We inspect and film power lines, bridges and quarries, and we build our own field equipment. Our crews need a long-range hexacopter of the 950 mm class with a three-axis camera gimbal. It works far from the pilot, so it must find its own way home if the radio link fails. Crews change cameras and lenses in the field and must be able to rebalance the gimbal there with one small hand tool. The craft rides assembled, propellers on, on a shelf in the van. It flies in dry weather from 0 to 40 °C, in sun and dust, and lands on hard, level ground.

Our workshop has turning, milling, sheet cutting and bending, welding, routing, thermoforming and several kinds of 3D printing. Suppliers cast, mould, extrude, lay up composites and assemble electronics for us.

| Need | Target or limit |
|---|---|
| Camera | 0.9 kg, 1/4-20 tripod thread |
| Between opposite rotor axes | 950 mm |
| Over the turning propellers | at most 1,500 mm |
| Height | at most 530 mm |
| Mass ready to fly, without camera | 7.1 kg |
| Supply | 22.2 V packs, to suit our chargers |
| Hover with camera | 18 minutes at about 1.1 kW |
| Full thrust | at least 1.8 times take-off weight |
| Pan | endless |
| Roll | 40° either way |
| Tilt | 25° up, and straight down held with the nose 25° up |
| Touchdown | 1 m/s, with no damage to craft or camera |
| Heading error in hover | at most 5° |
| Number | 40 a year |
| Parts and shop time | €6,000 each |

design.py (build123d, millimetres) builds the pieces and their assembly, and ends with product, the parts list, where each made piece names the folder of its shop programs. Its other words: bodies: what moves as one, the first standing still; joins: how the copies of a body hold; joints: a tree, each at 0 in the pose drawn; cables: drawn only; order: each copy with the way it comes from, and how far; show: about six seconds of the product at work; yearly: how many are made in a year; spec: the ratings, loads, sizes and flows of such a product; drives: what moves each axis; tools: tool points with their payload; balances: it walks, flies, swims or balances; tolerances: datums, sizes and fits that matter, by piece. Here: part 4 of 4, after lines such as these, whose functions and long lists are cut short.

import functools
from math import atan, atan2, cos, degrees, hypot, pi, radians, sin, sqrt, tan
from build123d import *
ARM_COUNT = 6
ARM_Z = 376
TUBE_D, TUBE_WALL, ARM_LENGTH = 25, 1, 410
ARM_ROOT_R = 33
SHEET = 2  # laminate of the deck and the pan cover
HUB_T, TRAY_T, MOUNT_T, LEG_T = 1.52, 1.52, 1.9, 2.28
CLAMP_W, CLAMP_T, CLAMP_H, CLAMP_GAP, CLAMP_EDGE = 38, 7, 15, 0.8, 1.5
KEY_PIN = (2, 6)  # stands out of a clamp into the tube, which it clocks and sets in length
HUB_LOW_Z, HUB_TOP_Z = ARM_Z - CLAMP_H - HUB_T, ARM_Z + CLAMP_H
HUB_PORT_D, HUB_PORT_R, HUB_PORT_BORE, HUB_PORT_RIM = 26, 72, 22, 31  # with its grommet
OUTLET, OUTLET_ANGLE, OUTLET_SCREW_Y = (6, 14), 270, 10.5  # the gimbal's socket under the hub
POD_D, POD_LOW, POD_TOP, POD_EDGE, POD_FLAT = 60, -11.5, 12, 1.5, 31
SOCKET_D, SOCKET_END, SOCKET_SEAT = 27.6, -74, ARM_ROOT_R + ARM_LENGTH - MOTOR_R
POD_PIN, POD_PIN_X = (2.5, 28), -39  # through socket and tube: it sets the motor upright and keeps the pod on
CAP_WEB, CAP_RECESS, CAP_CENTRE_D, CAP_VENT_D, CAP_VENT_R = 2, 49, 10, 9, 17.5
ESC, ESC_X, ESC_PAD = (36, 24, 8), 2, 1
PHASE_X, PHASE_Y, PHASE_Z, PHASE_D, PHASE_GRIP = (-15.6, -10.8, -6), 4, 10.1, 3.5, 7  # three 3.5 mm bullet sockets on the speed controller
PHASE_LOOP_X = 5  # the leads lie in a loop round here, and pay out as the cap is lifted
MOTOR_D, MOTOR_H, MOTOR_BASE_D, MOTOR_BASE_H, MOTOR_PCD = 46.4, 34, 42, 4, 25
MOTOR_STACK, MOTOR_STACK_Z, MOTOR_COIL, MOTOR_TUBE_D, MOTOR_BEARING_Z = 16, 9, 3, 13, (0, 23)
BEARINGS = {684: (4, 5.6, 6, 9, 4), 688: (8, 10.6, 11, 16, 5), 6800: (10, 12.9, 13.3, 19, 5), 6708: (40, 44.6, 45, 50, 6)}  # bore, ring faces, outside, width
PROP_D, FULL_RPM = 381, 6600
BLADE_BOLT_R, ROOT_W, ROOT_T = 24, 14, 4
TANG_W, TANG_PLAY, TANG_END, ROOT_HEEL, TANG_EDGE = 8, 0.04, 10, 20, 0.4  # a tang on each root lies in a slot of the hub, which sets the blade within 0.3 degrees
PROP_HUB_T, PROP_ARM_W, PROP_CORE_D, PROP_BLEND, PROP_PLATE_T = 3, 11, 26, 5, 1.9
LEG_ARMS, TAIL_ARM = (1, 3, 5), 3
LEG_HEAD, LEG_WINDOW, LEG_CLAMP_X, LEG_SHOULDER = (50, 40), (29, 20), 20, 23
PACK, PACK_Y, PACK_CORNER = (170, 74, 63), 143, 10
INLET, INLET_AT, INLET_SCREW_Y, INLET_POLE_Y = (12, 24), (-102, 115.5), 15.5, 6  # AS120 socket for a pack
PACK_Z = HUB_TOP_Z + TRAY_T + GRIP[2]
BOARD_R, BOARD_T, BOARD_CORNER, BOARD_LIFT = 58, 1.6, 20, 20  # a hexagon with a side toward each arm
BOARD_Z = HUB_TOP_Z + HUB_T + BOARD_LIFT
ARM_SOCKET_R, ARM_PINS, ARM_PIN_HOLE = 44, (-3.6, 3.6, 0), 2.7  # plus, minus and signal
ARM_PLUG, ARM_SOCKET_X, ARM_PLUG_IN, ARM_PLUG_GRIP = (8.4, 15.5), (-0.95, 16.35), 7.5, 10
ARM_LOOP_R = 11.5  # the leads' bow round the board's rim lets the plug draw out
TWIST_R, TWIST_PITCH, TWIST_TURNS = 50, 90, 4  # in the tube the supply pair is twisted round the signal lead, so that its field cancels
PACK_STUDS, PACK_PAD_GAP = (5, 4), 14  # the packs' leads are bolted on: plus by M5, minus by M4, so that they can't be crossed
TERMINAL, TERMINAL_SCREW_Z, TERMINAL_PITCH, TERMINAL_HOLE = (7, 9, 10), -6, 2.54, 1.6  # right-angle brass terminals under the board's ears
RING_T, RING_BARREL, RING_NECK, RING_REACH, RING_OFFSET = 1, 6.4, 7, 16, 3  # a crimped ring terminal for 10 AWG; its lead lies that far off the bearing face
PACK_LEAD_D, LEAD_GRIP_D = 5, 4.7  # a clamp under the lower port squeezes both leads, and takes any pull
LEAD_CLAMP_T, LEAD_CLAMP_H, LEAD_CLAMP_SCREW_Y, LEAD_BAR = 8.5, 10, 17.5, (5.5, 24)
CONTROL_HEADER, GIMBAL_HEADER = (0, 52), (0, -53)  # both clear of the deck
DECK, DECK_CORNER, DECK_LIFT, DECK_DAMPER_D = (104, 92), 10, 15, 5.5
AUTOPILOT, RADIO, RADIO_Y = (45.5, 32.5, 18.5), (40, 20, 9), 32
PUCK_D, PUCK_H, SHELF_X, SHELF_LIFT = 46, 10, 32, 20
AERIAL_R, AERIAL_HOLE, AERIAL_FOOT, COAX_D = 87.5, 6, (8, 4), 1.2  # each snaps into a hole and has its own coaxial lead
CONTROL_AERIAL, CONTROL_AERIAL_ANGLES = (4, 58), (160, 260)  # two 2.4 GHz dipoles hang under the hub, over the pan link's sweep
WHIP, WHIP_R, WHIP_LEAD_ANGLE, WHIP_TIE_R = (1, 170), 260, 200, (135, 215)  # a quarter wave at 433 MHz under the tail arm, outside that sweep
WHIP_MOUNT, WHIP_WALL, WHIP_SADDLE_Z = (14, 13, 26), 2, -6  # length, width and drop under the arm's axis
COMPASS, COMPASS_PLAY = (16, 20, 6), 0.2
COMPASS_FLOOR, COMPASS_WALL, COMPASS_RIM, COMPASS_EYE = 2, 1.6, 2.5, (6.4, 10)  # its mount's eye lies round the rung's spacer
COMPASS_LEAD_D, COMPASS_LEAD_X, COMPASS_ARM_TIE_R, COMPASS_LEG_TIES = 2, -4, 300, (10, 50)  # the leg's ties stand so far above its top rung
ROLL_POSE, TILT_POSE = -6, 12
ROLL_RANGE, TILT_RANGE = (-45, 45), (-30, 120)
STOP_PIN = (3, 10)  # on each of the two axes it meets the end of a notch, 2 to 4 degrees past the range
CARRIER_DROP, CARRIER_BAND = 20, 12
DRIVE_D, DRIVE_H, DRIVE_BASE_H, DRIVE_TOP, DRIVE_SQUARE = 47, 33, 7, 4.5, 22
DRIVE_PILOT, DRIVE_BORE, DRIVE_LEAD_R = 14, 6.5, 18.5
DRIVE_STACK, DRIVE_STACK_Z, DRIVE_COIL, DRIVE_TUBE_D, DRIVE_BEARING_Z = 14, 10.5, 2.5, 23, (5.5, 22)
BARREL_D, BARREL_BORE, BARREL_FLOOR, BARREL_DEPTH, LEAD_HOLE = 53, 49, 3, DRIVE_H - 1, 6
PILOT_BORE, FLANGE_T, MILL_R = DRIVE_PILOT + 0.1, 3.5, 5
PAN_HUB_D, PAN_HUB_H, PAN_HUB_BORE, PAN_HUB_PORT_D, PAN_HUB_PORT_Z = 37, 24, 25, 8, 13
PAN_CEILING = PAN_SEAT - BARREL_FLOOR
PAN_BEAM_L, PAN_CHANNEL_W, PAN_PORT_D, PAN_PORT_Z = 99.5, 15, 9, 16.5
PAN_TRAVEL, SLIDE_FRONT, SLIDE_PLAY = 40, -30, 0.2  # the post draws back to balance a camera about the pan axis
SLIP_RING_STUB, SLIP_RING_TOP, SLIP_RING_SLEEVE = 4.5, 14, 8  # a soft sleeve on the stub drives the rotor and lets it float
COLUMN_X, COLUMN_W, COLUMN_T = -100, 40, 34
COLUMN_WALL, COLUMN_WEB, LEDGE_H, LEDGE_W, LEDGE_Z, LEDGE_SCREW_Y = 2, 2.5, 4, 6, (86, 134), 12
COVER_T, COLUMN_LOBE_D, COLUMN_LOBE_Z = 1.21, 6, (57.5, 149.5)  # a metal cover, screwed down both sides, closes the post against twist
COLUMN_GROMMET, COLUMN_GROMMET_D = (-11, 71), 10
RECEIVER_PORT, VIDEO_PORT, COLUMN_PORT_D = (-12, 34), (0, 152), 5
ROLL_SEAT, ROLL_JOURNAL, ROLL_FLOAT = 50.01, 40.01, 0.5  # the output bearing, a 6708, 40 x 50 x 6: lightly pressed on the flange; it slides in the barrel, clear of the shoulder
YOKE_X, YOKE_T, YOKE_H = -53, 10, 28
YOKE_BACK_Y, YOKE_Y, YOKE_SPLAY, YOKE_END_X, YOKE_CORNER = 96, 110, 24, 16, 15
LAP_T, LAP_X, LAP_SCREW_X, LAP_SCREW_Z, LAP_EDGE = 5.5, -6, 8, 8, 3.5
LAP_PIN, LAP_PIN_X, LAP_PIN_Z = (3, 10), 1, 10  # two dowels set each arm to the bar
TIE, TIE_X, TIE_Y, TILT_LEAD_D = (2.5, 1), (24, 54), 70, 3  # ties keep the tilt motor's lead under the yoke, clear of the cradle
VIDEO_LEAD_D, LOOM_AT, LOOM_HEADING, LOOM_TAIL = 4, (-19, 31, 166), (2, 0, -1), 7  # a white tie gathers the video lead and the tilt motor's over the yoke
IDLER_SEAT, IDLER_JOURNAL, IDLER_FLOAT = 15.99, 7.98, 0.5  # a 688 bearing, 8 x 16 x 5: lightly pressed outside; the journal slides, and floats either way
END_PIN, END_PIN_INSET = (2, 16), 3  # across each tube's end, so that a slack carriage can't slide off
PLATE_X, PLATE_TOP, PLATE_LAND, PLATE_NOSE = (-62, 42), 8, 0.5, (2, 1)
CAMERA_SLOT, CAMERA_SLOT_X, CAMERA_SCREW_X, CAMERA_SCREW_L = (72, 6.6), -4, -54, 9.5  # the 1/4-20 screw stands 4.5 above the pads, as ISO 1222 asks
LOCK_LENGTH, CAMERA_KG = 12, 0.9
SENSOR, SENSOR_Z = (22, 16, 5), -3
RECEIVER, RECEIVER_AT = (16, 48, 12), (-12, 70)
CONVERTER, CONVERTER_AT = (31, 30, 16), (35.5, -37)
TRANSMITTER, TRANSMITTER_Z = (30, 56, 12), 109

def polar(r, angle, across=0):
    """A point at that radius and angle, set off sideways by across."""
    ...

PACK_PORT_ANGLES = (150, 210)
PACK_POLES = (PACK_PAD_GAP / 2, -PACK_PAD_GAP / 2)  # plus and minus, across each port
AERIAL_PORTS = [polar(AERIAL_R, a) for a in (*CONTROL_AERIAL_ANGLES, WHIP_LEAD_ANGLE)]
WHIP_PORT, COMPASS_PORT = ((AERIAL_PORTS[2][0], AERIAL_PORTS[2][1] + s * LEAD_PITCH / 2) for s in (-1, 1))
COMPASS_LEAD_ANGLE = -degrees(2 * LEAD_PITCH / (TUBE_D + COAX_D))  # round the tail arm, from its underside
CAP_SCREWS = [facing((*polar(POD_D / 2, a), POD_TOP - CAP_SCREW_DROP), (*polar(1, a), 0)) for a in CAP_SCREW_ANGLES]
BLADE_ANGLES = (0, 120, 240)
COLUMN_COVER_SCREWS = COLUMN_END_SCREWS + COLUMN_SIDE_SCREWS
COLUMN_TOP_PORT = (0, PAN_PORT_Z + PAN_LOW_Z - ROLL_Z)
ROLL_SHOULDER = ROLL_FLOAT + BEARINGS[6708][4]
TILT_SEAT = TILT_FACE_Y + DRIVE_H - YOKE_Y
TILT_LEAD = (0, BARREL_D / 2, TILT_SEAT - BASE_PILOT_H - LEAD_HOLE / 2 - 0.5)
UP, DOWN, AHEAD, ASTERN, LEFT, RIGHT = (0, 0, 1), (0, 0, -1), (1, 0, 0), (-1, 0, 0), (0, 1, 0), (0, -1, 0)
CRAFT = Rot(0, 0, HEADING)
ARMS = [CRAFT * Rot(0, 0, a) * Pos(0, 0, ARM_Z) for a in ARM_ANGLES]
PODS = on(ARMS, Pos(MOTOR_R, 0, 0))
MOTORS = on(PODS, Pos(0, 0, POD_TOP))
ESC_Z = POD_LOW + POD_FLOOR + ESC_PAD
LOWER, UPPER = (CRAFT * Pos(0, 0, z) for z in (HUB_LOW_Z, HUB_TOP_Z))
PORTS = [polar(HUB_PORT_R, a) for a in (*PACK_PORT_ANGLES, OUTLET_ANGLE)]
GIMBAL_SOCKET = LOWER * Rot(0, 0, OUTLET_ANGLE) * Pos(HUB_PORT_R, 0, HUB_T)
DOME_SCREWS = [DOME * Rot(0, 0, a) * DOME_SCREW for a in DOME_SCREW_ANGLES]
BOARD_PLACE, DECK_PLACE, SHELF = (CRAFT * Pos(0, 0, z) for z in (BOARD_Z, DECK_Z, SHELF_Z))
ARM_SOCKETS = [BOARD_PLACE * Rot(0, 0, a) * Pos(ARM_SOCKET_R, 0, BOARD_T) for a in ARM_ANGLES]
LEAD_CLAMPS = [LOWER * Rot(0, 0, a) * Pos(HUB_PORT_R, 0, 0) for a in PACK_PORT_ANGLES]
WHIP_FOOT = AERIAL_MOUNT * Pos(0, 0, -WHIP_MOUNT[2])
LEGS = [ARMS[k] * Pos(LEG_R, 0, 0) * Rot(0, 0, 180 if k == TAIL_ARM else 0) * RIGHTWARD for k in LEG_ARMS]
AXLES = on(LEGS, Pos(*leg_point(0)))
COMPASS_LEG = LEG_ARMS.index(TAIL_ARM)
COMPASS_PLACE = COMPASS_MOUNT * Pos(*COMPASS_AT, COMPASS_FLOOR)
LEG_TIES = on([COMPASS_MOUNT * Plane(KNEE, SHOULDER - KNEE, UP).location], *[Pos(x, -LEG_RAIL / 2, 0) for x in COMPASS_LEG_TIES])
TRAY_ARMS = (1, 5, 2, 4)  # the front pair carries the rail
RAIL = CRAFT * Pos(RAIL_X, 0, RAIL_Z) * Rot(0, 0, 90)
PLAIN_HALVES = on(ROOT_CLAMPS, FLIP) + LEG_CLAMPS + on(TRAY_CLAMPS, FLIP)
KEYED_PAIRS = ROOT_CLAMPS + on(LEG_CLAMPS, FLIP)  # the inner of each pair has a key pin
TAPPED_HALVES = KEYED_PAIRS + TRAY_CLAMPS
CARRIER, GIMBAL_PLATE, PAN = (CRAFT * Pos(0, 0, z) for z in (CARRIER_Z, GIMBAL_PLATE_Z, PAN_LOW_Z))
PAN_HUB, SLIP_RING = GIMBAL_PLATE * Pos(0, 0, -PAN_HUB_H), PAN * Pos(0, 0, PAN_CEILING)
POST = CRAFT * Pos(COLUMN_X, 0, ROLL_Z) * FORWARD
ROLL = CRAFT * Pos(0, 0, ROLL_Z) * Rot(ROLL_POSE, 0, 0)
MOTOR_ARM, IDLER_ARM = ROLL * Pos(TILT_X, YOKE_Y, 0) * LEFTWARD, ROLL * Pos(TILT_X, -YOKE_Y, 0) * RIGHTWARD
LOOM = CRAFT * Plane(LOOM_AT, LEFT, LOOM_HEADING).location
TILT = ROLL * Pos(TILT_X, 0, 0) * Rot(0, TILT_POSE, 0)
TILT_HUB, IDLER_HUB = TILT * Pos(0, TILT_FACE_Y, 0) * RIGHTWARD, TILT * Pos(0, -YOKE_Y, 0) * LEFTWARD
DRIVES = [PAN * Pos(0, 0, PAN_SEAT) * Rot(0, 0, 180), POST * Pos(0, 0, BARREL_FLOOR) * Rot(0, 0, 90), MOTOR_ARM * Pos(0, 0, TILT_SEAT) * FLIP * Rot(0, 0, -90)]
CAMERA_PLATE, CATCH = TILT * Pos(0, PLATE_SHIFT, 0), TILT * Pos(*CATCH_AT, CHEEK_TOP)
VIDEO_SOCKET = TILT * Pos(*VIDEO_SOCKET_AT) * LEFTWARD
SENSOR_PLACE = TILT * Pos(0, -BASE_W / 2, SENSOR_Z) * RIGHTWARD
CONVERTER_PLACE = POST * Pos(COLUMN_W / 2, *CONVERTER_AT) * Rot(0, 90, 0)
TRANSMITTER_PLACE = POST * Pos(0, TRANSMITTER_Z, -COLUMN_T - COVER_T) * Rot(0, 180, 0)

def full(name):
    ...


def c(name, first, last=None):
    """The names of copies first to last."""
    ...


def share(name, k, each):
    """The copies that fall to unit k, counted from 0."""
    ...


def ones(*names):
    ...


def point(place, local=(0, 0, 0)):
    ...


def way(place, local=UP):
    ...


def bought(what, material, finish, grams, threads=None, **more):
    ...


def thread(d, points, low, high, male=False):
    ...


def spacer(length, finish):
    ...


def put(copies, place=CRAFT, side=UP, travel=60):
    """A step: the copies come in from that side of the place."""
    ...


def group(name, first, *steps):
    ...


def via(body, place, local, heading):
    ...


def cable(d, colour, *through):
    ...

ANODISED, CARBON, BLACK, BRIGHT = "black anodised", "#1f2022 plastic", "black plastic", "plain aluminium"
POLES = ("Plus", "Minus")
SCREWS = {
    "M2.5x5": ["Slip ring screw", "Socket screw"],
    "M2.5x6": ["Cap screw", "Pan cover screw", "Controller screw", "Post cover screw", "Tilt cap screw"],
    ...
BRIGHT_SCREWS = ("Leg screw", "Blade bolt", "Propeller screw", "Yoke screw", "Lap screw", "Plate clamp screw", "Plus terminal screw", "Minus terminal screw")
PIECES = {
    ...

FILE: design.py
    **{f"{pole} ring terminal": bought(f"crimp ring terminal M{d} for 10 AWG, tinned copper, sleeved", "copper", colour, 1.6) for pole, d, colour in zip(POLES, PACK_STUDS, ("red plastic", BLACK))},
    "Arm socket": bought("XT60IPW-M right-angle board socket with signal pin, 30 A continuous, 60 A peak", "PA6", BLACK, 3.6),
    "Arm plug": bought("XT60I-F plug with signal pin, 30 A continuous, 60 A peak", "PA6", BLACK, 3.4),
    "Gimbal socket": bought("keyed panel socket, 8 ways, 2 A each, with brass nuts", "PA6", BLACK, 2, thread(2.5, [(0, OUTLET_SCREW_Y), (0, -OUTLET_SCREW_Y)], 0, 4)),
    "Gimbal plug": bought("keyed and latched plug, 8 ways, 2 A each", "PA6", BLACK, 1),
    "Speed controller": bought("brushless speed controller 40 A, 22.2 V, with current limit and three 3.5 mm bullet sockets", "plastic", BLACK, 26),
    "Phase plug": bought("gold bullet plug 3.5 mm, 40 A, sleeved", "brass", "brass", 0.6),
    "Thermal pad": bought("adhesive thermal pad 36 x 24 x 1", "silicone", "grey rubber", 2),
    "Flight controller": bought("flight controller 5 V 2 W, with two supply inputs, gyroscopes, accelerometers, barometer and return-to-home failsafe", "plastic", "#a02820 plastic", 25),
    "Control receiver": bought("radio control receiver 2.4 GHz, 5 V, with two aerial sockets for diversity", "plastic", BLACK, 10),
    "Control aerial": bought(f"snap-in dipole aerial 2.4 GHz, {CONTROL_AERIAL[1]} long, with coaxial lead and U.FL plug", "PA6", BLACK, 2.5),
    "Telemetry aerial": bought(f"snap-in quarter-wave wire aerial 433 MHz, {WHIP[1]} long, with coaxial lead and U.FL plug", "PA6", BLACK, 3.5),
    "Telemetry radio": bought("telemetry radio 433 MHz, 5 V, with aerial socket", "plastic", BLACK, 12),
    "Navigation puck": bought("satellite receiver 46 x 10, 5 V", "plastic", BLACK, 21),

    "Compass": bought("three-axis compass 16 x 20 x 6, 5 V, CAN bus, potted, with screened four-core lead and keyed plug", "plastic", BLACK, 3),
    "Gimbal controller": bought("three-axis gimbal controller board 22.2 V, 3 x 1.5 A, with encoder inputs", "FR4", "green", 14),
    "Camera receiver": bought("radio control receiver 2.4 GHz, 5 V, slim", "plastic", "#55555a plastic", 9),
    "Video transmitter": bought("video transmitter 5.8 GHz, 12 V 3 W", "aluminium", "#8fa3b8 paint", 28),
    "Video converter": bought("video converter, 5 V 1 W", "plastic", "#2a2830 plastic", 12),
    "Inertial sensor": bought("inertial sensor 5 V, cased", "plastic", BLACK, 3),
    "Video socket": bought("phono socket adapter for the camera's video output", "plastic", BLACK, 4),
    "Video plug": bought("phono plug", "plastic", "#d8c030 plastic", 3),

    "Hub grommet": bought("rubber grommet for a 26 mm hole, 26 x 22, 1.5 mm panel", "rubber", "black rubber", 2, flexible=True),
    "Post grommet": bought("rubber strain relief grommet for a 10 mm hole, 10 x 5, 2 mm panel", "rubber", "white plastic", 0.5, flexible=True),
    "Dome washer": bought("neoprene washer 3.2 x 7 x 1", "rubber", "black rubber", 0.04),
    "Phase bush": bought("open nylon snap bush 9 x 2", "PA6", BLACK, 0.1, flexible=True),
    "Pan bush": bought("open nylon snap bush 9 x 2.5", "PA6", BLACK, 0.1, flexible=True),
    "Pan hub bush": bought("open nylon snap bush 8 x 6.8", "PA6", BLACK, 0.15, flexible=True),
    "Receiver bush": bought("open nylon snap bush 5 x 2.5", "PA6", BLACK, 0.1, flexible=True),
    "Tilt bush": bought("open nylon snap bush 6 x 2.3", "PA6", BLACK, 0.1, flexible=True),
    "Aerial bush": bought("open nylon snap bush 6 x 1.5", "PA6", BLACK, 0.1, flexible=True),
    "Video bush": bought("open nylon snap bush 6 x 1.2", "PA6", BLACK, 0.1, flexible=True),
    "Deck damper": bought("silicone damping grommet, 5.5 mm hole, bore 4, 2 mm panel", "silicone", "black rubber", 0.2, flexible=True),
    "Deck sleeve": bought("brass spacer sleeve 3.1 x 4 x 5.2", "brass", "brass", 0.2),
    "Gimbal damper": bought("silicone damper ball 14 x 12, 7 mm necks", "silicone", "black rubber", 2, flexible=True),
    "Damper pin": bought("nylon anti-drop pin 3 x 19 for damper balls", "PA6", BLACK, 0.27),
    "Damper washer": bought("nylon push-on washer 10 x 1 for the anti-drop pin", "PA6", BLACK, 0.08, flexible=True),
    **{name: bought("nylon cable tie 2.5 x 100", "PA6", BLACK, 0.3, flexible=True) for name in ("Cable tie", "Aerial tie", "Arm tie", "Leg tie")},
    "Loom tie": bought("natural nylon cable tie 2.5 x 100", "PA6", "white plastic", 0.15, flexible=True),
    "Leg spacer": spacer(2 * CLAMP_H, ANODISED),
    "Carrier spacer": spacer(CARRIER_DROP, ANODISED),
    "Shelf spacer": spacer(SHELF_LIFT, BRIGHT),
    "Board spacer": spacer(BOARD_LIFT, BRIGHT),
    "Deck standoff": bought(f"aluminium hexagon pillar M3 x {DECK_LIFT}, with a stud", "aluminium", BRIGHT, 1.05, thread(3, [(0, 0)], -0.75, -6, male=True) + thread(3, [(0, 0)], DECK_LIFT, DECK_LIFT - 6)),
    "Wing screw": bought("wing screw M3 x 16, tall red aluminium head, with nylon patch", "aluminium", "#c8372a paint", 3, thread(3, [(0, 0)], 0, -16, male=True)),
    "Lock screw": bought(f"knurled thumb screw M3 x {LOCK_LENGTH}, head 12 x 7, with brass tip and nylon patch", "stainless steel 303", "stainless steel", 6, thread(3, [(0, 0)], 0, -LOCK_LENGTH, male=True)),
    "Camera screw": bought("camera screw 1/4-20 x 9.5, knurled", "stainless steel 303", "stainless steel", 5, thread(6.35, [(0, 0)], 0, -CAMERA_SCREW_L, male=True)),
    **{full(name): {"bought": f"ISO7380 {size}", "finish": "stainless steel" if name in BRIGHT_SCREWS else "blackened steel"} for size, names in SCREWS.items() for name in names},
    **{name: {"bought": f"ISO2338 {d}x{length}"} for name, (d, length) in (("Key pin", KEY_PIN), ("Roll stop pin", STOP_PIN), ("Tilt stop pin", STOP_PIN), ("Lap dowel", LAP_PIN))},
    **{name: bought(f"slotted spring pin ISO 8752 {d} x {length}", "spring steel", "blackened steel", grams, flexible=True) for name, (d, length), grams in (("Pod pin", POD_PIN, 0.66), ("Cradle pin", END_PIN, 0.24))},
    "Blade nut": {"bought": "ISO10511 M3"},
    **{name: {"bought": "ISO7089 M4"} for name in ("Slide washer", "Yoke washer")},
}

SIX, THREE = range(ARM_COUNT), range(len(LEG_ARMS))


def motor_fixed(k):
    return share("Motor base", k, 1) + share("Motor stator", k, 1) + share("Motor bearing outer ring", k, 2)


def motor_turning(k):
    return share("Motor bell", k, 1) + share("Motor magnets", k, 1) + share("Motor clip", k, 1) + share("Motor bearing inner ring", k, 2)


def blades(k):
    return share("Blade CW" if k % 2 else "Blade CCW", k // 2, 3)


def drive_fixed(k):
    return share("Gimbal motor base", k, 1) + share("Gimbal motor stator", k, 1) + share("Encoder board", k, 1) + share("Gimbal bearing outer ring", k, 2)


def drive_turning(k):
    return share("Gimbal motor bell", k, 1) + share("Gimbal motor magnets", k, 1) + share("Encoder magnet", k, 1) + share("Gimbal motor clip", k, 1) + share("Gimbal bearing inner ring", k, 2)


BODIES = {
    "frame": c("Hub plate", 1, 2),
    **{f"rotor {k + 1}": motor_turning(k) + blades(k) + share("Blade bush", k, 3) + share("Propeller hub", k, 1) + share("Hub top plate", k, 1) + share("Blade bolt", k, 3) + share("Blade nut", k, 3) + share("Propeller screw", k, 2) for k in SIX},
    **{f"wheel {k + 1}": share("Wheel hub", k, 1) + share("Tyre", k, 1) for k in THREE},
    "pan link": drive_fixed(0) + drive_fixed(1) + ones("Pan arm", "Pan slide", "Slip ring case", "Pan cover", "Gimbal post", "Roll barrel", "Gimbal controller", "Pan bush", "Receiver bush", "Post grommet", "Post cover", "Video bush", "Roll bearing outer ring", "Camera receiver", "Video transmitter", "Video converter")
    + c("Pan motor screw", 1, 4) + c("Slip ring screw", 1, 2) + c("Pan cover screw", 1, 2) + c("Slide washer", 1, 2) + c("Slide screw", 1, 2) + c("Gimbal post screw", 1, 2) + c("Roll motor screw", 1, 4) + c("Controller screw", 1, 4) + c("Post cover screw", 1, len(COLUMN_COVER_SCREWS)),
    "roll link": drive_turning(1) + drive_fixed(2) + ones("Roll flange", "Roll bearing inner ring", "Roll stop pin", "Yoke bar", "Motor arm", "Tilt bush", "Idler arm", "Tilt stop pin", "Tilt cap", "Idler bearing outer ring", "Loom tie")
    + c("Lap dowel", 1, 4) + c("Cable tie", 1, 3) + c("Roll flange screw", 1, 4) + c("Yoke washer", 1, 2) + c("Yoke screw", 1, 2) + c("Lap screw", 1, 4) + c("Tilt motor screw", 1, 4) + c("Tilt cap screw", 1, 3),
    "tilt link": drive_turning(2) + ones("Idler bearing inner ring", "Idler hub", "Tilt hub", "Plate clamp", "Camera plate", "Catch body", "Catch pin", "Lock screw", "Camera screw", "Inertial sensor", "Video socket", "Video plug")
    + c("Tilt hub screw", 1, 4) + c("Cradle tube", 1, 2) + c("Cradle pin", 1, 2) + c("Side clamp", 1, 2) + c("Cradle rod", 1, 2) + c("Carriage cheek", 1, 2) + c("Wing screw", 1, 4) + c("Plate clamp screw", 1, 4) + c("Camera pad", 1, 4),
}

CLAMPED_ARMS = [k for k in (*SIX, *LEG_ARMS) for _ in range(2)] + list(TRAY_ARMS)  # by clamp
JOINS = [
    *[[half, f"Arm-{k + 1}", "clamp"] for half, k in zip(c("Tapped clamp", 1, len(TAPPED_HALVES)), CLAMPED_ARMS)],
    *[[half, f"Arm-{k + 1}", "clamp"] for half, k in zip(c("Tube clamp", 1, len(PLAIN_HALVES)), CLAMPED_ARMS)],
    *[[f"Key pin-{n}", f"Tapped clamp-{2 * n - 1}", "press"] for n in range(1, 10)],
    *[[f"Motor pod-{n}", f"Arm-{n}", "clamp"] for n in range(1, 7)],
    *[[f"Pod pin-{n}", f"Motor pod-{n}", "press"] for n in range(1, 7)],
    *[[plug, f"Speed controller-{k + 1}", "press"] for k in SIX for plug in share("Phase plug", k, 3)],  # sprung contacts
    *[[sleeve, blade, "glue"] for k in SIX for sleeve, blade in zip(share("Blade bush", k, 3), blades(k))],
    *[[f"Thermal pad-{n}", f"{other}-{n}", "glue"] for n in range(1, 7) for other in ("Motor pod", "Speed controller")],  # the pad is adhesive on both faces
    *[[lining, "Hub plate-2", "snap"] for lining in c("Hub grommet", 1, 3) + c("Aerial bush", 1, 3)],
    *[[held, "Hub plate-1", "snap"] for held in c("Aerial bush", 4) + c("Control aerial", 1, 2)],
    ["Aerial mount-1", f"Arm-{TAIL_ARM + 1}", "glue"],
    ["Telemetry aerial-1", "Aerial mount-1", "snap"],
    *[[tie, f"Arm-{TAIL_ARM + 1}", "tie"] for tie in c("Aerial tie", 1, 2) + c("Arm tie", 1)],
    *[[tie, f"Leg plate-{2 * COMPASS_LEG + 2}", "tie"] for tie in c("Leg tie", 1, 2)],
    ["Compass mount-1", f"Leg plate-{2 * COMPASS_LEG + 2}", "glue"],  # toughened epoxy
    ["Compass-1", "Compass mount-1", "glue"],  # neutral silicone, which can be cut to change it
    *[[f"Arm socket-{n}", "Distribution board-1", "solder"] for n in range(1, 7)],
    *[[f"Arm plug-{n}", f"Arm socket-{n}", "press"] for n in range(1, 7)],  # plugs grip by their sprung contacts and pull out by hand
    *[[f"Battery plug-{n}", f"Battery socket-{n}", "press"] for n in (1, 2)],  # sprung contacts
    *[[f"{pole} terminal-{n}", "Distribution board-1", "solder"] for pole in POLES for n in (1, 2)],
    ["Gimbal plug-1", "Gimbal socket-1", "press"],  # sprung contacts and a latch
    *[[plug, "Cross rail-1", "glue"] for plug in c("Rail plug", 1, 2)],
    *[[f"Grip pad-{n}", f"Battery tray-{n}", "glue"] for n in (1, 2)],
    *[[f"Battery strap-{n}", f"{other}-{(n + 1) // 2}", "tie"] for n in range(1, 5) for other in ("Battery", "Battery tray")],  # drawn through the buckle and closed by hook and loop
    *[[damper, "Avionics deck-1", "snap"] for damper in c("Deck damper", 1, 4)],
    *[[unit, "Avionics deck-1", "glue"] for unit in ones("Flight controller", "Control receiver", "Telemetry radio")],  # on foam tape
    ["Navigation puck-1", "Antenna shelf-1", "glue"],  # on foam tape
    *[[damper, plate, "snap"] for damper in c("Gimbal damper", 1, 6) for plate in ones("Damper carrier", "Gimbal plate")],
    *[[f"Damper washer-{n}", f"Damper pin-{n}", "snap"] for n in range(1, 7)],
    *[["Slip ring sleeve-1", other, "press"] for other in ones("Slip ring rotor", "Gimbal motor bell")],
    ["Post grommet-1", "Gimbal post-1", "snap"],
    ["Pan hub bush-1", "Pan hub-1", "snap"],
    *[[f"Phase bush-{n}", f"Pod cap-{n}", "snap"] for n in range(1, 7)],
    *[[lining, "Gimbal post-1", "snap"] for lining in ones("Pan bush", "Receiver bush")],
    ["Tilt bush-1", "Motor arm-1", "snap"],
    ["Video bush-1", "Post cover-1", "snap"],
    ["Roll bearing inner ring-1", "Roll flange-1", "press"],
    *[[unit, "Gimbal post-1", "glue"] for unit in ones("Camera receiver", "Video converter")],  # on foam tape
    ["Video transmitter-1", "Post cover-1", "glue"],  # on foam tape
    ["Idler bearing outer ring-1", "Idler arm-1", "press"],
    ["Roll stop pin-1", "Roll flange-1", "press"],
    ["Tilt stop pin-1", "Idler arm-1", "press"],
    *[[pin, "Yoke bar-1", "press"] for pin in c("Lap dowel", 1, 4)],
    *[[tie, held, "tie"] for tie, held in zip(c("Cable tie", 1, 3), ones("Yoke bar", "Motor arm", "Motor arm"))],
    ["Cradle tube-1", "Tilt hub-1", "glue"],
    ["Cradle tube-2", "Idler hub-1", "glue"],
    *[[f"Side clamp-{n}", f"Cradle tube-{n}", "clamp"] for n in (1, 2)],
    *[[f"Cradle pin-{n}", f"Cradle tube-{n}", "press"] for n in (1, 2)],
    *[[rod, side, "glue"] for rod in c("Cradle rod", 1, 2) for side in c("Side clamp", 1, 2)],
    *[[cheek, "Cradle rod-1", "clamp"] for cheek in c("Carriage cheek", 1, 2)],
    *[[pad, "Camera plate-1", "glue"] for pad in c("Camera pad", 1, 4)],
    ["Inertial sensor-1", "Plate clamp-1", "glue"],
    ["Video socket-1", "Carriage cheek-1", "glue"],
    ["Video plug-1", "Video socket-1", "press"],  # sprung contacts
]

# The gimbal is balanced by five clamped settings: post 40 back, yoke 4.8 either way, cradle 55 down, carriage 25 left or 35 right, camera 30 fore or aft.
# Slackened, each stays captive: by screws in slots, the pins across the tubes, the side clamps and the catch.
JOINTS = [
    *[{"name": f"rotor {k + 1}", "type": "hinge", "on": "frame", "moves": f"rotor {k + 1}", "at": point(MOTORS[k]), "axis": DOWN if k % 2 else UP} for k in SIX],
    {"name": "pan", "type": "hinge", "on": "frame", "moves": "pan link", "at": point(DRIVES[0], (0, 0, DRIVE_H / 2)), "axis": UP},
    {"name": "roll", "type": "hinge", "on": "pan link", "moves": "roll link", "at": point(DRIVES[1], (0, 0, DRIVE_H / 2)), "axis": way(ROLL, AHEAD), "range": [a - ROLL_POSE for a in ROLL_RANGE]},
    {"name": "tilt", "type": "hinge", "on": "roll link", "moves": "tilt link", "at": point(TILT), "axis": way(TILT, LEFT), "range": [a - TILT_POSE for a in TILT_RANGE]},
    *[{"name": f"wheel {k + 1}", "type": "hinge", "on": "frame", "moves": f"wheel {k + 1}", "at": point(AXLES[k]), "axis": way(AXLES[k])} for k in THREE],
]


def arm_steps(k):
    """Builds an arm aside, and slides it into its two slack clamps until its notch bottoms on the key pin."""
    n, pod = k + 1, PODS[k]
    inner, outer = share("Tube clamp", k, 2)
    bolts = share("Hub bolt", k, 4)
    return [
        group(f"motor {n}", f"Pod cap-{n}", put(f"Phase bush-{n}", side=DOWN), put(motor_fixed(k) + motor_turning(k)), put(share("Motor screw", k, 4), side=DOWN)),
        group(f"arm {n}", f"Motor pod-{n}", put(f"Thermal pad-{n}"), put(f"Speed controller-{n}"), put(f"Arm-{n}", pod, ASTERN), put(f"Pod pin-{n}", pod, LEFT), put(share("Pinch screw", k, 2), pod, LEFT),
              {"put": share("Phase plug", k, 3), "path": [[8 * v for v in way(pod, RIGHT)], [0, 0, 40]]}, put(f"@motor {n}"),
              *[put(screw, pod * spot, travel=20) for screw, spot in zip(share("Cap screw", k, 3), CAP_SCREWS)]),
        put(inner, pod, AHEAD, 80), put(bolts[:2], side=DOWN), put(outer, pod, AHEAD), put(bolts[2:], side=DOWN), put(f"@arm {n}", pod, AHEAD, 100),
    ]


def leg_steps(k):
    """Builds one side of a leg round its wheel, sets it on its arm by the key pin, and closes it with the other side."""
    n, leg, screws = k + 1, LEGS[k], share("Leg screw", k, 10)
    compass = [put("Compass mount-1", leg), put("Compass-1", leg)] if k == COMPASS_LEG else []
    return [
        group(f"leg {n}", f"Leg plate-{2 * n}", put(share("Tapped clamp", ARM_COUNT + k, 2), leg), put(share("Leg clamp screw", k, 4), leg, DOWN), put(f"Key pin-{ARM_COUNT + n}", leg),
              put(share("Leg spacer", k, 4) + [f"Wheel axle-{n}"], leg), put(screws[5:], leg, DOWN), put([f"Wheel hub-{n}", f"Tyre-{n}"], leg), *compass),
        put(f"@leg {n}", leg, DOWN), put(share("Tube clamp", ARM_COUNT + k, 2), leg), put(f"Leg plate-{2 * n - 1}", leg), put(share("Leg bolt", k, 4), leg), put(screws[:5], leg),
    ]


def propeller_steps(k):
    n = k + 1
    return [
        *[group(f"bushed {blade}", blade, put(sleeve)) for blade, sleeve in zip(blades(k), share("Blade bush", k, 3))],
        group(f"propeller {n}", f"Propeller hub-{n}", put(share("Blade bolt", k, 3), side=DOWN), *[put(f"@bushed {blade}") for blade in blades(k)], put(f"Hub top plate-{n}"), put(share("Blade nut", k, 3))),
        put(f"@propeller {n}"), put(share("Propeller screw", k, 2)),
    ]


def terminal_steps(k):
    """A pack's two leads come up past the clamp and through the ports, and are bolted to the board; then the bar closes on them."""
    n, port = k + 1, LEAD_CLAMPS[k]
    move = lambda *by: [round(v, 3) for v in (port * Pos(*by)).position - port.position]
    return [
        *[{"put": [f"{pole} ring terminal-{n}"], "path": [move(0.5, -0.7 * y, 0), move(0, 0, -25), move(-4.5, 0, 0), move(0, 0, -60)]} for pole, y in zip(POLES, PACK_POLES)],
        put([copy for pole in POLES for copy in c(f"{pole} terminal screw", n)], port, AHEAD, 40),
        {"put": [f"Lead bar-{n}"], "path": [move(-4, 0, 0), move(0, 0, -40)]}, put(f"Lead bar screw-{n}", port, AHEAD, 30),
    ]


TRAY_PAIRS = [[len(KEYED_PAIRS) + k + n for n in (1, 3)] for k in range(2)]  # the clamps of the left and of the right tray
ORDER = [
    {"put": ["Hub plate-1"]},
    put(c("Carrier spacer", 1, 4), side=DOWN), put(c("Carrier screw", 1, 4)), put(c("Hub post", 1, 6)), put(c("Post screw", 1, 6), side=DOWN),
    put(c("Lead clamp", 1, 2), side=DOWN), put(c("Lead clamp screw", 1, 4)), put("Aerial bush-4"),
    put("Gimbal socket-1"), put(c("Socket screw", 5, 6), side=DOWN),
    group("top plate", "Hub plate-2", put(c("Board spacer", 1, 4)), put(c("Board spacer screw", 1, 4), side=DOWN), put(c("Hub grommet", 1, 3)), put(c("Aerial bush", 1, 3)),
          put(c("Tapped clamp", 1, 12), side=DOWN), put(c("Hub clamp screw", 1, 24)), put(c("Key pin", 1, 6), side=DOWN)),
    put("@top plate"), put(c("Post screw", 7, 12)),
    *[step for k in SIX for step in arm_steps(k)],

    group("board", "Distribution board-1", put(c("Arm socket", 1, 6)), put(c("Plus terminal", 1, 2) + c("Minus terminal", 1, 2), side=DOWN)),
    put("@board"), put(c("Deck standoff", 1, 4)), *[put(f"Arm plug-{n}", socket, AHEAD, 20) for n, socket in enumerate(ARM_SOCKETS, 1)],
    group("deck", "Avionics deck-1", put(c("Deck damper", 1, 4)), put(c("Deck sleeve", 1, 4)), put(ones("Flight controller", "Control receiver", "Telemetry radio")), put(c("Shelf spacer", 1, 2)), put(c("Shelf screw", 1, 2), side=DOWN),
          put("Antenna shelf-1"), put(c("Shelf screw", 3, 4)), put("Navigation puck-1")),
    put("@deck"), put(c("Deck screw", 1, 4)),

    *[step for k in THREE for step in leg_steps(k)],

    *[group(f"tray {k + 1}", f"Battery tray-{k + 1}", put([f"Tapped clamp-{n}" for n in pair], side=DOWN), put(share("Tray screw", k, 2) + share("Tray screw", k + 2, 2)),
            put(f"Grip pad-{k + 1}"), put(f"Battery socket-{k + 1}"), put(share("Socket screw", k, 2), side=DOWN)) for k, pair in enumerate(TRAY_PAIRS)],
    put(["@tray 1"], travel=100), put(["@tray 2"], travel=100), put(c("Tube clamp", len(KEYED_PAIRS) + 1, len(PLAIN_HALVES)), side=DOWN), put(ones("Rail hanger left", "Rail hanger right"), side=DOWN),
    put(c("Hanger bolt", 1, 4) + c("Tray bolt", 1, 4), side=DOWN),
    group("rail", "Cross rail-1", put("Rail plug-1", RAIL, AHEAD), put("Rail plug-2", RAIL, ASTERN)), put("@rail", side=DOWN), put(c("Rail screw", 1, 2), side=DOWN),
    *terminal_steps(0), *terminal_steps(1),
    put(c("Control aerial", 1, 2), side=DOWN), put("Aerial mount-1", side=DOWN), put("Telemetry aerial-1", side=DOWN), {"put": c("Aerial tie", 1, 2) + c("Arm tie", 1) + c("Leg tie", 1, 2), "in_place": "tied"},
    put("Dome-1", travel=130), *[put(f"Dome {piece}-{n}", place, travel=20) for n, place in enumerate(DOME_SCREWS, 1) for piece in ("washer", "screw")],

    group("tilt drive", "Motor arm-1", put("Tilt bush-1", MOTOR_ARM, LEFT), put(drive_fixed(2) + drive_turning(2), MOTOR_ARM, DOWN), put(c("Tilt motor screw", 1, 4), MOTOR_ARM), put("Tilt cap-1", MOTOR_ARM), put(c("Tilt cap screw", 1, 3), MOTOR_ARM),
          put("Tilt hub-1", TILT_HUB), put(c("Tilt hub screw", 1, 4), TILT_HUB), put("Cradle tube-1", TILT, DOWN)),
    group("idler", "Idler arm-1", put("Tilt stop pin-1", IDLER_HUB), put(ones("Idler bearing outer ring", "Idler bearing inner ring"), IDLER_HUB), put("Idler hub-1", IDLER_HUB), put("Cradle tube-2", TILT, DOWN)),
    group("yoke", "Yoke bar-1", put(c("Lap dowel", 1, 2), MOTOR_ARM), put(c("Lap dowel", 3, 4), IDLER_ARM),
          put("@tilt drive", MOTOR_ARM, travel=100), put(c("Lap screw", 1, 2), MOTOR_ARM), put("@idler", IDLER_ARM, travel=100), put(c("Lap screw", 3, 4), IDLER_ARM)),
    group("cradle", "Side clamp-2", put(c("Cradle rod", 1, 2), TILT, LEFT), put("Carriage cheek-2", TILT, LEFT, 150), put("Carriage cheek-1", TILT, LEFT, 100), put("Side clamp-1", TILT, LEFT),
          put("Plate clamp-1", TILT), put(c("Plate clamp screw", 1, 4), TILT), put("Inertial sensor-1", SENSOR_PLACE, travel=20), put("Video socket-1", TILT, ASTERN), put(c("Wing screw", 1, 4), TILT, AHEAD)),
    group("camera plate", "Camera plate-1", put(c("Camera pad", 1, 4), TILT), put("Camera screw-1", TILT, DOWN)),
    group("carriage", "@cradle", put("@camera plate", TILT, ASTERN, 100), put(ones("Catch body", "Catch pin"), TILT, DOWN), put("Lock screw-1", TILT, LEFT, 20)),
    group("dampers", "Damper carrier-1", put(c("Gimbal damper", 1, 6)), put("Gimbal plate-1"), put(c("Damper pin", 1, 6)), put(c("Damper washer", 1, 6), side=DOWN)),
    group("slip ring", ones("Slip ring case", "Slip ring rotor"), put("Slip ring sleeve-1")),
    group("roll flange", "Roll flange-1", put(ones("Roll bearing outer ring", "Roll bearing inner ring"), side=ASTERN), put("Roll stop pin-1", ROLL, DOWN)),
    group("gimbal", "Pan arm-1", put(drive_fixed(0) + drive_turning(0)), put(c("Pan motor screw", 1, 4), side=DOWN), put("@slip ring", side=DOWN), put(c("Slip ring screw", 1, 2), side=DOWN),
          put("Pan cover-1", side=DOWN), put(c("Pan cover screw", 1, 2), side=DOWN),
          put("Pan slide-1", side=ASTERN, travel=80), put(c("Slide washer", 1, 2), side=RIGHT), put(c("Slide screw", 1, 2), side=RIGHT),
          put("Gimbal post-1", side=ASTERN), put(c("Gimbal post screw", 1, 2), side=ASTERN), put(ones("Pan bush", "Receiver bush"), side=ASTERN), put("Roll barrel-1", side=AHEAD), put(drive_fixed(1) + drive_turning(1), side=AHEAD), put(c("Roll motor screw", 1, 4), side=ASTERN),
          put("@roll flange", side=AHEAD), put(c("Roll flange screw", 1, 4), side=AHEAD),  # the output bearing centres the motor, whose screws are tightened after it
          put("Post grommet-1", side=LEFT), put("Gimbal controller-1", side=ASTERN), put(c("Controller screw", 1, 4), side=ASTERN),
          put("Post cover-1", side=ASTERN), put(c("Post cover screw", 1, len(COLUMN_COVER_SCREWS)), side=ASTERN), put("Video bush-1", side=ASTERN),
          put("Camera receiver-1", side=AHEAD), put("Video transmitter-1", side=ASTERN), put("Video converter-1", side=LEFT),
          put("@yoke", side=AHEAD), put(c("Yoke washer", 1, 2), side=AHEAD), put(c("Yoke screw", 1, 2), side=AHEAD),
          put("@carriage", TILT, DOWN, 120), put(c("Cradle pin", 1, 2), TILT, AHEAD), put("Video plug-1", TILT, LEFT, 20), {"put": c("Cable tie", 1, 3) + ones("Loom tie"), "in_place": "tied"},
          put("Pan hub-1"), put("Pan hub bush-1", side=RIGHT), put("@dampers"), put(c("Pan hub screw", 1, 4))),
    put("@gimbal", side=DOWN, travel=120),
    *[{"put": c("Carrier screw", n, n + 1), "path": [[0, 0, -20], [200 * v for v in way(CRAFT, side)]]} for n, side in ((5, LEFT), (7, RIGHT))],
    put("Gimbal plug-1", side=DOWN),

    put(c("Battery", 1, 2), travel=100), {"put": c("Battery strap", 1, 4), "in_place": "tied"}, put(c("Battery plug", 1, 2)),
    *[step for k in SIX for step in propeller_steps(k)],
]


def pack_leads(k, side, pole, colour):
    """One pole of a pack: to its plug, and from the socket under the skirt, up through the clamp and the hub to its ring terminal."""
    y, sx = side * INLET_AT[1] - pole * INLET_POLE_Y, INLET_AT[0]
    px, py = polar(HUB_PORT_R, PACK_PORT_ANGLES[k], PACK_POLES[pole < 0])
    run, bend, under = Vector(px - sx, py - y, 0).normalized(), 17, HUB_LOW_Z - LEAD_CLAMP_H
    low = under - bend
    return [
        cable(PACK_LEAD_D, colour, via("frame", CRAFT, (-PACK[0] / 2, y + side * 6, PACK_Z + 40), ASTERN), via("frame", CRAFT, (sx, y, HUB_TOP_Z + TRAY_T + 22), DOWN)),
        cable(PACK_LEAD_D, colour, via("frame", CRAFT, (sx, y, HUB_TOP_Z + TRAY_T - 10), DOWN), via("frame", CRAFT, (sx, y, under), DOWN), via("frame", CRAFT, Vector(sx, y, low) + run * bend, run),
              via("frame", CRAFT, Vector(px, py, low) - run * bend, run), via("frame", CRAFT, (px, py, under), UP), via("frame", CRAFT, (px, py, BOARD_Z + TERMINAL_SCREW_Z - RING_REACH), UP)),
    ]


def arm_leads(k):
    """Supply pair and signal lead: from the plug in a bow round the board's rim, back under it, down the hub's opening, and twisted through the tube, under the pins, to the speed controller."""
    arm, pod, low = ARMS[k], PODS[k], ESC_Z + ESC[2] / 2
    end, top = ARM_SOCKET_R + ARM_SOCKET_X[1] + ARM_PLUG_GRIP, BOARD_Z + BOARD_T + ARM_PLUG[0] / 2 - ARM_Z
    back = top - 2 * ARM_LOOP_R
    way_in = [(end, top, AHEAD), (end + ARM_LOOP_R, top - ARM_LOOP_R, DOWN), (end, back, ASTERN), (ARM_ROOT_R, back, ASTERN), (ARM_ROOT_R - (back - low) / 2, (back + low) / 2, DOWN), (ARM_ROOT_R, low, AHEAD)]
    quarters = [arm * Pos(TWIST_R + n * TWIST_PITCH / 4, 0, low) * Rot(90 * n, 0, 0) for n in range(4 * TWIST_TURNS + 1)]
    twist = lambda y: [via("frame", place, (0, y, 0), (TWIST_PITCH, 0, 2 * pi * y)) for place in quarters] if y else []
    return [cable(d, colour, *[via("frame", arm, (x, y, z), heading) for x, z, heading in way_in], *twist(y), via("frame", pod, (SOCKET_SEAT - 12, y, low), AHEAD), via("frame", pod, (ESC_X - ESC[0] / 2, y, low), AHEAD))
            for y, d, colour in zip(ARM_PINS, (3.5, 3.5, 2), ("red", "black", "white"))]


def phase_lead(pod, x, turn):
    """From its bullet plug in a loop over the speed controller, and up through the cap to the windings."""
    r, y, z = PHASE_LOOP_X - ESC_X - x, PHASE_Y - PHASE_GRIP, ESC_Z + PHASE_Z
    across, along = polar(1.8, turn)
    loop = [via("frame", pod, (PHASE_LOOP_X + polar(r, a)[0], y + polar(r, a)[1], z), (*polar(1, a + 90), 0)) for a in (180, 270, 360)]
    return cable(3, "black", *loop, *[via("frame", pod, (across, CAP_VENT_R + along, POD_TOP + rise), UP) for rise in (-CAP_WEB - 1, MOTOR_STACK_Z - MOTOR_COIL)])


PAN_LINK, ROLL_LINK, TILT_LINK = "pan link", "roll link", "tilt link"
COIL_Z, SOCKET_Z = DRIVE_STACK_Z - DRIVE_COIL, -COLUMN_WEB - LEDGE_H - BOARD_T - 3
TOP_SOCKET, LOW_SOCKET = LEDGE_Z[1] + 3, LEDGE_Z[0] - 3
AVIONICS_Z = SHEET + AUTOPILOT[2] / 2


def control_lead(d, colour, x):
    """From the board's header up past the deck's edge, in a slack bow over the receiver to the flight controller."""
    y = CONTROL_HEADER[1]
    return cable(d, colour, via("frame", BOARD_PLACE, (x, y, BOARD_T + 6), UP), via("frame", DECK_PLACE, (x, y + 1, 6), UP), via("frame", DECK_PLACE, (x, y - 11, AVIONICS_Z + 7), RIGHT),
                 via("frame", DECK_PLACE, (x, AUTOPILOT[1] / 2, AVIONICS_Z + 4), RIGHT))


def through_hub(port):
    return [via("frame", UPPER, (*port, 12), DOWN), via("frame", UPPER, (*port, 0), DOWN), via("frame", LOWER, (*port, HUB_T + 2), DOWN)]


def coax(y, port, over_deck, *onward):
    """From a radio's socket, over the deck's edge and down through the upper plate."""
    z = SHEET + RADIO[2] / 2
    return cable(COAX_D, "black", via("frame", DECK_PLACE, (-RADIO[0] / 2, y, z), ASTERN), *[via("frame", DECK_PLACE, (*at, z), heading) for at, heading in over_deck], *through_hub(port), *onward)


def under_tail():
    """On through the lower plate, and along the tail arm to the whip."""
    tail, z = ARMS[TAIL_ARM], -(TUBE_D + COAX_D) / 2
    return [via("frame", LOWER, (*WHIP_PORT, -2), DOWN), via("frame", tail, (100, 18, -25), (1, -0.8, 0)), *[via("frame", tail, (r, 0, z), AHEAD) for r in (WHIP_TIE_R[0] - 3, WHIP_TIE_R[1] + 3)],
            via("frame", WHIP_FOOT, (-WHIP_MOUNT[0], 0, HUB_T + 7), AHEAD), via("frame", WHIP_FOOT, (-5, 0, HUB_T + 7), AHEAD), via("frame", WHIP_FOOT, (0, 0, HUB_T + 2), DOWN)]


def compass_lead():
    """From the flight controller in a slack bow to the whip's port, under the tail arm and through the whip's mount, and down the leg's rear rail."""
    tail, r, y, sag = ARMS[TAIL_ARM], COMPASS_LEAD_D / 2, -AUTOPILOT[1] / 4, WHIP_WALL + 0.5
    holds = [(WHIP_TIE_R[0], 0), (WHIP_TIE_R[1], 0), (WHIP_R - WHIP_MOUNT[0] / 2, sag), (WHIP_R + WHIP_MOUNT[0] / 2, sag), (COMPASS_ARM_TIE_R, 0)]
    under_arm = [via("frame", tail * Rot(COMPASS_LEAD_ANGLE, 0, 0), (x, 0, -TUBE_D / 2 - r - drop), AHEAD) for x, drop in holds]
    return cable(COMPASS_LEAD_D, "black", via("frame", DECK_PLACE, (-AUTOPILOT[0] / 2, y, AVIONICS_Z), ASTERN), via("frame", DECK_PLACE, (-DECK[0] / 2, 2 * y, AVIONICS_Z), (-1, -0.5, 0)), *through_hub(COMPASS_PORT),
                 via("frame", LOWER, (*COMPASS_PORT, -2), DOWN), via("frame", tail, (91, 18, -30), (1, -0.9, 0)), *under_arm,
                 via("frame", LEGS[COMPASS_LEG], (LEG_CLAMP_X, -CLAMP_W / 2 - 5, -4), (-1, -0.4, -0.2)), via("frame", LEG_TIES[1], (5, 0, r), ASTERN), via("frame", LEG_TIES[0], (-3, 0, r), ASTERN),
                 via("frame", COMPASS_PLACE, (COMPASS_LEAD_X, COMPASS[1] / 2, COMPASS_RIM + 1.5 * r), RIGHT))


def under_yoke(x, y, heading):
    return via(ROLL_LINK, ROLL, (x, y, -(YOKE_H + TILT_LEAD_D) / 2), heading)


def into_post(y, x):
    """Along the slide, through the post's face and down to the controller."""
    return [via(PAN_LINK, PAN, (SLIDE_FRONT - 6, y, PAN_PORT_Z), ASTERN), via(PAN_LINK, PAN, (COLUMN_X + 1, y, PAN_PORT_Z), ASTERN), via(PAN_LINK, POST, (x, COLUMN_TOP_PORT[1] - 12, SOCKET_Z), RIGHT), via(PAN_LINK, POST, (x, TOP_SOCKET, SOCKET_Z), RIGHT)]


def slack_turn(z, angles, r=16):
    """A turn round the pan arm's chamber, which pays out as the slide is drawn back."""
    sense = 1 if angles[1] > angles[0] else -1
    return [via(PAN_LINK, PAN, (*polar(r, a), z), (*polar(sense, a + 90), 0)) for a in angles]


def out_of_post(x, drop):
    """From the controller's lower socket out through the grommet."""
    y = COLUMN_GROMMET[1] - drop
    return [via(PAN_LINK, POST, (x, LOW_SOCKET, SOCKET_Z), RIGHT), via(PAN_LINK, POST, (COLUMN_W / 2 - COLUMN_WALL, y, COLUMN_GROMMET[0]), AHEAD)]


CABLES = [
    *[lead for k, side in enumerate((1, -1)) for pole, colour in ((1, "red"), (-1, "black")) for lead in pack_leads(k, side, pole, colour)],
    *[lead for k in SIX for lead in arm_leads(k)],
    *[phase_lead(pod, x, turn) for pod in PODS for x, turn in zip(PHASE_X, (90, 330, 210))],
    *[control_lead(d, colour, CONTROL_HEADER[0] + x) for d, colour, x in ((1.6, "red", -9), (1.6, "black", -7), (1.6, "red", -5), (1.6, "black", -3), (3, "grey", 7))],

    coax(RADIO_Y + 5, AERIAL_PORTS[0], [((-DECK[0] / 2, RADIO_Y + 5), ASTERN)]),
    coax(RADIO_Y - 5, AERIAL_PORTS[1], [((-26, RADIO_Y - 11), RIGHT), ((-26, -DECK[1] / 2), RIGHT)]),
    coax(-RADIO_Y - 5, WHIP_PORT, [((-DECK[0] / 2, -RADIO_Y - 5), ASTERN)], *under_tail()),
    *[cable(2, "black", via("frame", DECK_PLACE, (RADIO[0] / 2, s * RADIO_Y, SHEET + RADIO[2] / 2), AHEAD), via("frame", DECK_PLACE, (SHELF_X + 1, s * 21, AVIONICS_Z), (0, -s, 0)), via("frame", DECK_PLACE, (AUTOPILOT[0] / 2, s * 10, AVIONICS_Z), ASTERN)) for s in (1, -1)],
    cable(2, "black", via("frame", SHELF, (0, PUCK_D / 2, SHEET + 3), LEFT), via("frame", SHELF, (0, PUCK_D / 2 + 8, -4), DOWN), via("frame", DECK_PLACE, (0, AUTOPILOT[1] / 2, AVIONICS_Z + 4), RIGHT)),
    compass_lead(),  # its crimped contacts pass the two bushes, and are then pushed into the plug

    cable(3, "black", via("frame", BOARD_PLACE, (GIMBAL_HEADER[0], GIMBAL_HEADER[1] - 7, BOARD_T + 2.5), RIGHT), via("frame", BOARD_PLACE, (*PORTS[2], -8), DOWN),
          via("frame", UPPER, (*PORTS[2], 4), DOWN), via("frame", GIMBAL_SOCKET, (0, 0, 8), DOWN)),
    # The slip ring's crimped contacts pass the shaft and the bush, and are then pushed into the plug; the bow under the carrier leaves the dampers free
    cable(3, "black", via("frame", GIMBAL_SOCKET, (0, 0, -11), DOWN), via("frame", CARRIER, (0, -HUB_PORT_R, -4), DOWN), via("frame", CARRIER, (0, -HUB_PORT_R + 14, -16), LEFT),
          via("frame", PAN_HUB, (0, -PAN_HUB_D / 2 - 2, PAN_HUB_PORT_Z), LEFT), via("frame", PAN_HUB, (0, -9.5, PAN_HUB_PORT_Z), LEFT), via("frame", PAN_HUB, (0, 0, FLANGE_T), DOWN), via("frame", SLIP_RING, (0, 0, SLIP_RING_TOP), DOWN)),
    cable(3, "black", via(PAN_LINK, PAN, (0, 6.2, 21), (1, 0.8, 0)), *slack_turn(21, (0, -60, -120)), *into_post(-1.7, -4)),
    cable(3, "white", via(PAN_LINK, DRIVES[0], (DRIVE_LEAD_R, 0, COIL_Z), DOWN), via(PAN_LINK, PAN, (-DRIVE_LEAD_R, 0, PAN_CEILING - 1), DOWN), *slack_turn(10, (240, 300, 360, 420, 480)), *into_post(1.7, 4)),
    cable(3, "white", via(PAN_LINK, DRIVES[1], (DRIVE_LEAD_R, 0, COIL_Z), DOWN), via(PAN_LINK, POST, (0, DRIVE_LEAD_R, -2), DOWN), via(PAN_LINK, POST, (0, DRIVE_LEAD_R + 11, SOCKET_Z - 1), LEFT), via(PAN_LINK, POST, (-2, LOW_SOCKET, SOCKET_Z), LEFT)),
    cable(2, "black", via(PAN_LINK, POST, (RECEIVER_AT[0], RECEIVER_AT[1] - RECEIVER[1] / 2, 7), RIGHT), via(PAN_LINK, POST, (RECEIVER_PORT[0], RECEIVER_PORT[1] + 7, 7), RIGHT), via(PAN_LINK, POST, (*RECEIVER_PORT, 0), DOWN),
          via(PAN_LINK, POST, (RECEIVER_PORT[0], RECEIVER_PORT[1] + 9, SOCKET_Z), LEFT), via(PAN_LINK, POST, (-6, LOW_SOCKET, SOCKET_Z), LEFT)),
    cable(2, "red", via(PAN_LINK, POST, (0, TOP_SOCKET, SOCKET_Z), LEFT), via(PAN_LINK, POST, (*VIDEO_PORT, -COLUMN_T + 8), DOWN), via(PAN_LINK, POST, (*VIDEO_PORT, -COLUMN_T - COVER_T), DOWN),
          via(PAN_LINK, TRANSMITTER_PLACE, (0, TRANSMITTER[1] / 2, 8), RIGHT)),
    cable(2.5, "#d8a8a0", via(PAN_LINK, TRANSMITTER_PLACE, (-TRANSMITTER[0] / 2, -14, 6), ASTERN), via(PAN_LINK, CRAFT, (-150, 28, 188), (-0.5, 0, -1)), via(PAN_LINK, CRAFT, (-164, 28, 160), (-0.2, 0, -1)),
          via(PAN_LINK, CONVERTER_PLACE, (CONVERTER[0] / 2, 0, CONVERTER[2] / 2), ASTERN)),
    # The tilt motor's lead and the video lead hang beside the roll motor in loops, which pay out to the white tie over the whole roll range
    cable(TILT_LEAD_D, "white", *out_of_post(6, 0.85), via(PAN_LINK, CRAFT, (-104, 40, 162), (0.3, 0.3, -1)), via(PAN_LINK, CRAFT, (-75, 43, 136), (1, -0.2, 0)),
          via(ROLL_LINK, CRAFT, (-50, 33, 156), (1, -0.4, 1.6)), via(ROLL_LINK, LOOM, (-VIDEO_LEAD_D / 2, 0, 0), UP),
          via(ROLL_LINK, ROLL, (-26, 38, -8), (-0.5, 0.3, -1)), via(ROLL_LINK, ROLL, (-42, 50, -21), (-0.7, 1, 0)), under_yoke(YOKE_X + YOKE_T / 2, TIE_Y - 3, LEFT), under_yoke(YOKE_X + YOKE_T / 2, TIE_Y + 12, LEFT),
          under_yoke(-30, 101, (*polar(1, YOKE_SPLAY), 0)), *[under_yoke(x, YOKE_Y + YOKE_T / 2, AHEAD) for x in (LAP_SCREW_X, TIE_X[1] + 2)], via(ROLL_LINK, MOTOR_ARM, (-12, TILT_LEAD[1] + 14, TILT_LEAD[2]), AHEAD),
          via(ROLL_LINK, MOTOR_ARM, TILT_LEAD, RIGHT), via(ROLL_LINK, DRIVES[2], (MOTOR_BASE_D / 2 - 2, 0, TILT_SEAT - TILT_LEAD[2]), ASTERN)),
    cable(1.6, "black", *out_of_post(3, -1.55), via(PAN_LINK, CRAFT, (-98, 30, 184), AHEAD), via(PAN_LINK, CRAFT, (-50, 10, 170), (1, -0.6, -0.5)), via(ROLL_LINK, ROLL, (-32, -32, -12), (0.3, -0.7, -1)),
          via(ROLL_LINK, ROLL, (-12, -52, -32), (1, -0.3, 0)), via(ROLL_LINK, ROLL, (14, -55, -6), (1, 0, 1)), via(ROLL_LINK, ROLL, (38, -66, 17), (1, -0.3, 0.5)), via(TILT_LINK, TILT, (-18, -68, 3), (1, 0.2, -0.2)), via(TILT_LINK, SENSOR_PLACE, (0, 0, SENSOR[2]), DOWN)),
    cable(VIDEO_LEAD_D, "white", via(PAN_LINK, CONVERTER_PLACE, (-CONVERTER[0] / 2, -10, CONVERTER[2] / 2 + 2), ASTERN), via(PAN_LINK, CRAFT, (-84, 44, 122), AHEAD), via(ROLL_LINK, CRAFT, (-55, 41, 147), (1, -0.5, 2)),
          via(ROLL_LINK, LOOM, (TILT_LEAD_D / 2, 0, 0), UP), via(ROLL_LINK, CRAFT, (2, 52, 118), (0.1, 0.3, -1)), via(ROLL_LINK, CRAFT, (12, 60, 66), (0.9, 0.4, 0)),
          via(TILT_LINK, VIDEO_SOCKET, (-14, 10, 27), (0.7, -1, 0)), via(TILT_LINK, VIDEO_SOCKET, (0, 0, 13), DOWN)),
]

HOVER = 1440


def flying(seconds, turned_so_far, **gimbal):
    return {"move": {**{f"rotor {k + 1}": HOVER * (turned_so_far + seconds) for k in SIX}, **gimbal}, "seconds": seconds, "steady": True}


product = {
    "name": "Long-range carbon hexacopter with gimbal",
    "yearly": 40,
    "pieces": PIECES,
    "bodies": BODIES,
    "joins": JOINS,
    "joints": JOINTS,
    "drives": [
        *[{"joint": f"rotor {n}", "by": [f"Motor stator-{n}", f"Motor bell-{n}"], "rated": 0.6, "peak": 0.8, "speed": 6 * FULL_RPM} for n in range(1, 7)],
        *[{"joint": joint, "by": [f"Gimbal motor {part}-{n}" for part in parts], "rated": 0.35, "peak": 0.6, "speed": 360}
          for n, joint, parts in ((1, "pan", ("bell", "stator")), (2, "roll", ("stator", "bell")), (3, "tilt", ("stator", "bell")))],
    ],
    "tools": [{"on": "Camera plate-1", "at": point(CAMERA_PLATE, (0, 0, PLATE_TOP)), "payload_kg": CAMERA_KG}],
    "balances": True,
    # Rails
    #   22.2 V, 49 A in hover and 197 A at most (6 x 32 + 5): two packs in parallel, 99 A each, by an AS120 plug, the only isolator, a clamped 10 AWG pair and two bolted ring terminals to the distribution board
    #     there is no main fuse, whose opening would drop the craft: each arm, each converter and the gimbal has its own on the board
    #   22.2 V, 4.5 A at most, 5 A fuse on the board: by the socket under the hub, down the pan axis and through three ways of the slip ring, and three back, to the gimbal controller
    #   12 V, 0.4 A, converter on the board: through the slip ring and the gimbal controller's sockets to the video transmitter, which gives 5 V to the video converter
    #   5 V, 2 A, twice: two converters on the board, each with its own fuse, polymer capacitor and pair of the control lead, to the flight controller's two inputs;
    #     it takes the one that is sound, and feeds both radios, the navigation puck and the compass
    # Drives and sensors
    #   each rotor motor, 28 A at its full thrust of 32 N: three 16 AWG phases with bullet plugs from the 40 A speed controller in its pod, which limits them to 32 A (0.8 N m) on charged packs
    #   each speed controller: twisted 14 AWG pair and signal lead through the arm from an XT60I socket, behind a 40 A fuse on the board
    #   each gimbal motor, 1.5 A peak: one sheathed lead with three phases and its encoder's signals, to a bridge and an encoder input of the gimbal controller
    #   inertial sensor and camera receiver: a lead each to the gimbal controller, which feeds them 5 V
    #   compass in the tail leg, the only one on board: a screened four-core lead, 5 V and CAN, to the flight controller
    #   the packs' balance leads and the plugs on the modules' thin leads are left out
    #   control receiver: a coaxial lead to each of two dipoles under the hub; telemetry radio: one to the whip under the tail arm
    #   no brakes, fans or stop button: the pilot stops the motors by radio, with a guarded switch; of itself the flight controller stops them only once it has landed
    # Failsafe, set in the flight controller and tried before delivery
    #   control link lost for 1.5 s: it holds its place for 3 s, climbs to 30 m if lower, returns by satellite to where it took off, and lands; the pilot takes over when the link is back
    #   link lost and no satellite fix: it stays level and comes down at 1 m/s by the barometer; it doesn't arm without a fix and a home point
    #   packs under 21 V: it returns and lands; under 19.8 V it lands where it is
    "cables": CABLES,
    "order": ORDER,
    "show": [
        flying(1, 0, roll=-ROLL_POSE, tilt=-TILT_POSE),
        flying(1.5, 1, pan=120, tilt=30),
        flying(1, 2.5, pan=180, tilt=90 - TILT_POSE),
        flying(1, 3.5, pan=220, roll=30),
        flying(1, 4.5, pan=280, roll=-20),
        flying(1.5, 5.5, pan=360, roll=0, tilt=0),
    ],
    "tolerances": {
        "Idler arm": {"features": [{"at": [0, 0, BEARINGS[688][4] / 2], "d": IDLER_SEAT, "size": "JS6"}]},
        "Roll barrel": {"features": [{"at": [0, 0, BARREL_FLOOR + DRIVE_H + ROLL_SHOULDER / 2], "d": ROLL_SEAT, "size": "JS6"}]},
        "Roll flange": {"features": [{"at": [ROLL_JOURNAL / 2, 0, ROLL_SHOULDER / 2], "size": "js6"}]},
        "Propeller hub": {"features": [{"at": [*polar((TANG_END + ROOT_HEEL) / 2, a, s * TANG_W / 2), PROP_HUB_T + ROOT_T / 2], "place": 0.02} for a in BLADE_ANGLES for s in (1, -1)]},
        "Idler hub": {"features": [{"at": [IDLER_JOURNAL / 2, 0, -BEARINGS[688][4] / 2], "size": "js6"}]},
    },
    "spec": {"grams": 7100, "volts": 22.2, "watts": 1100, "run_hours": 0.3},
}
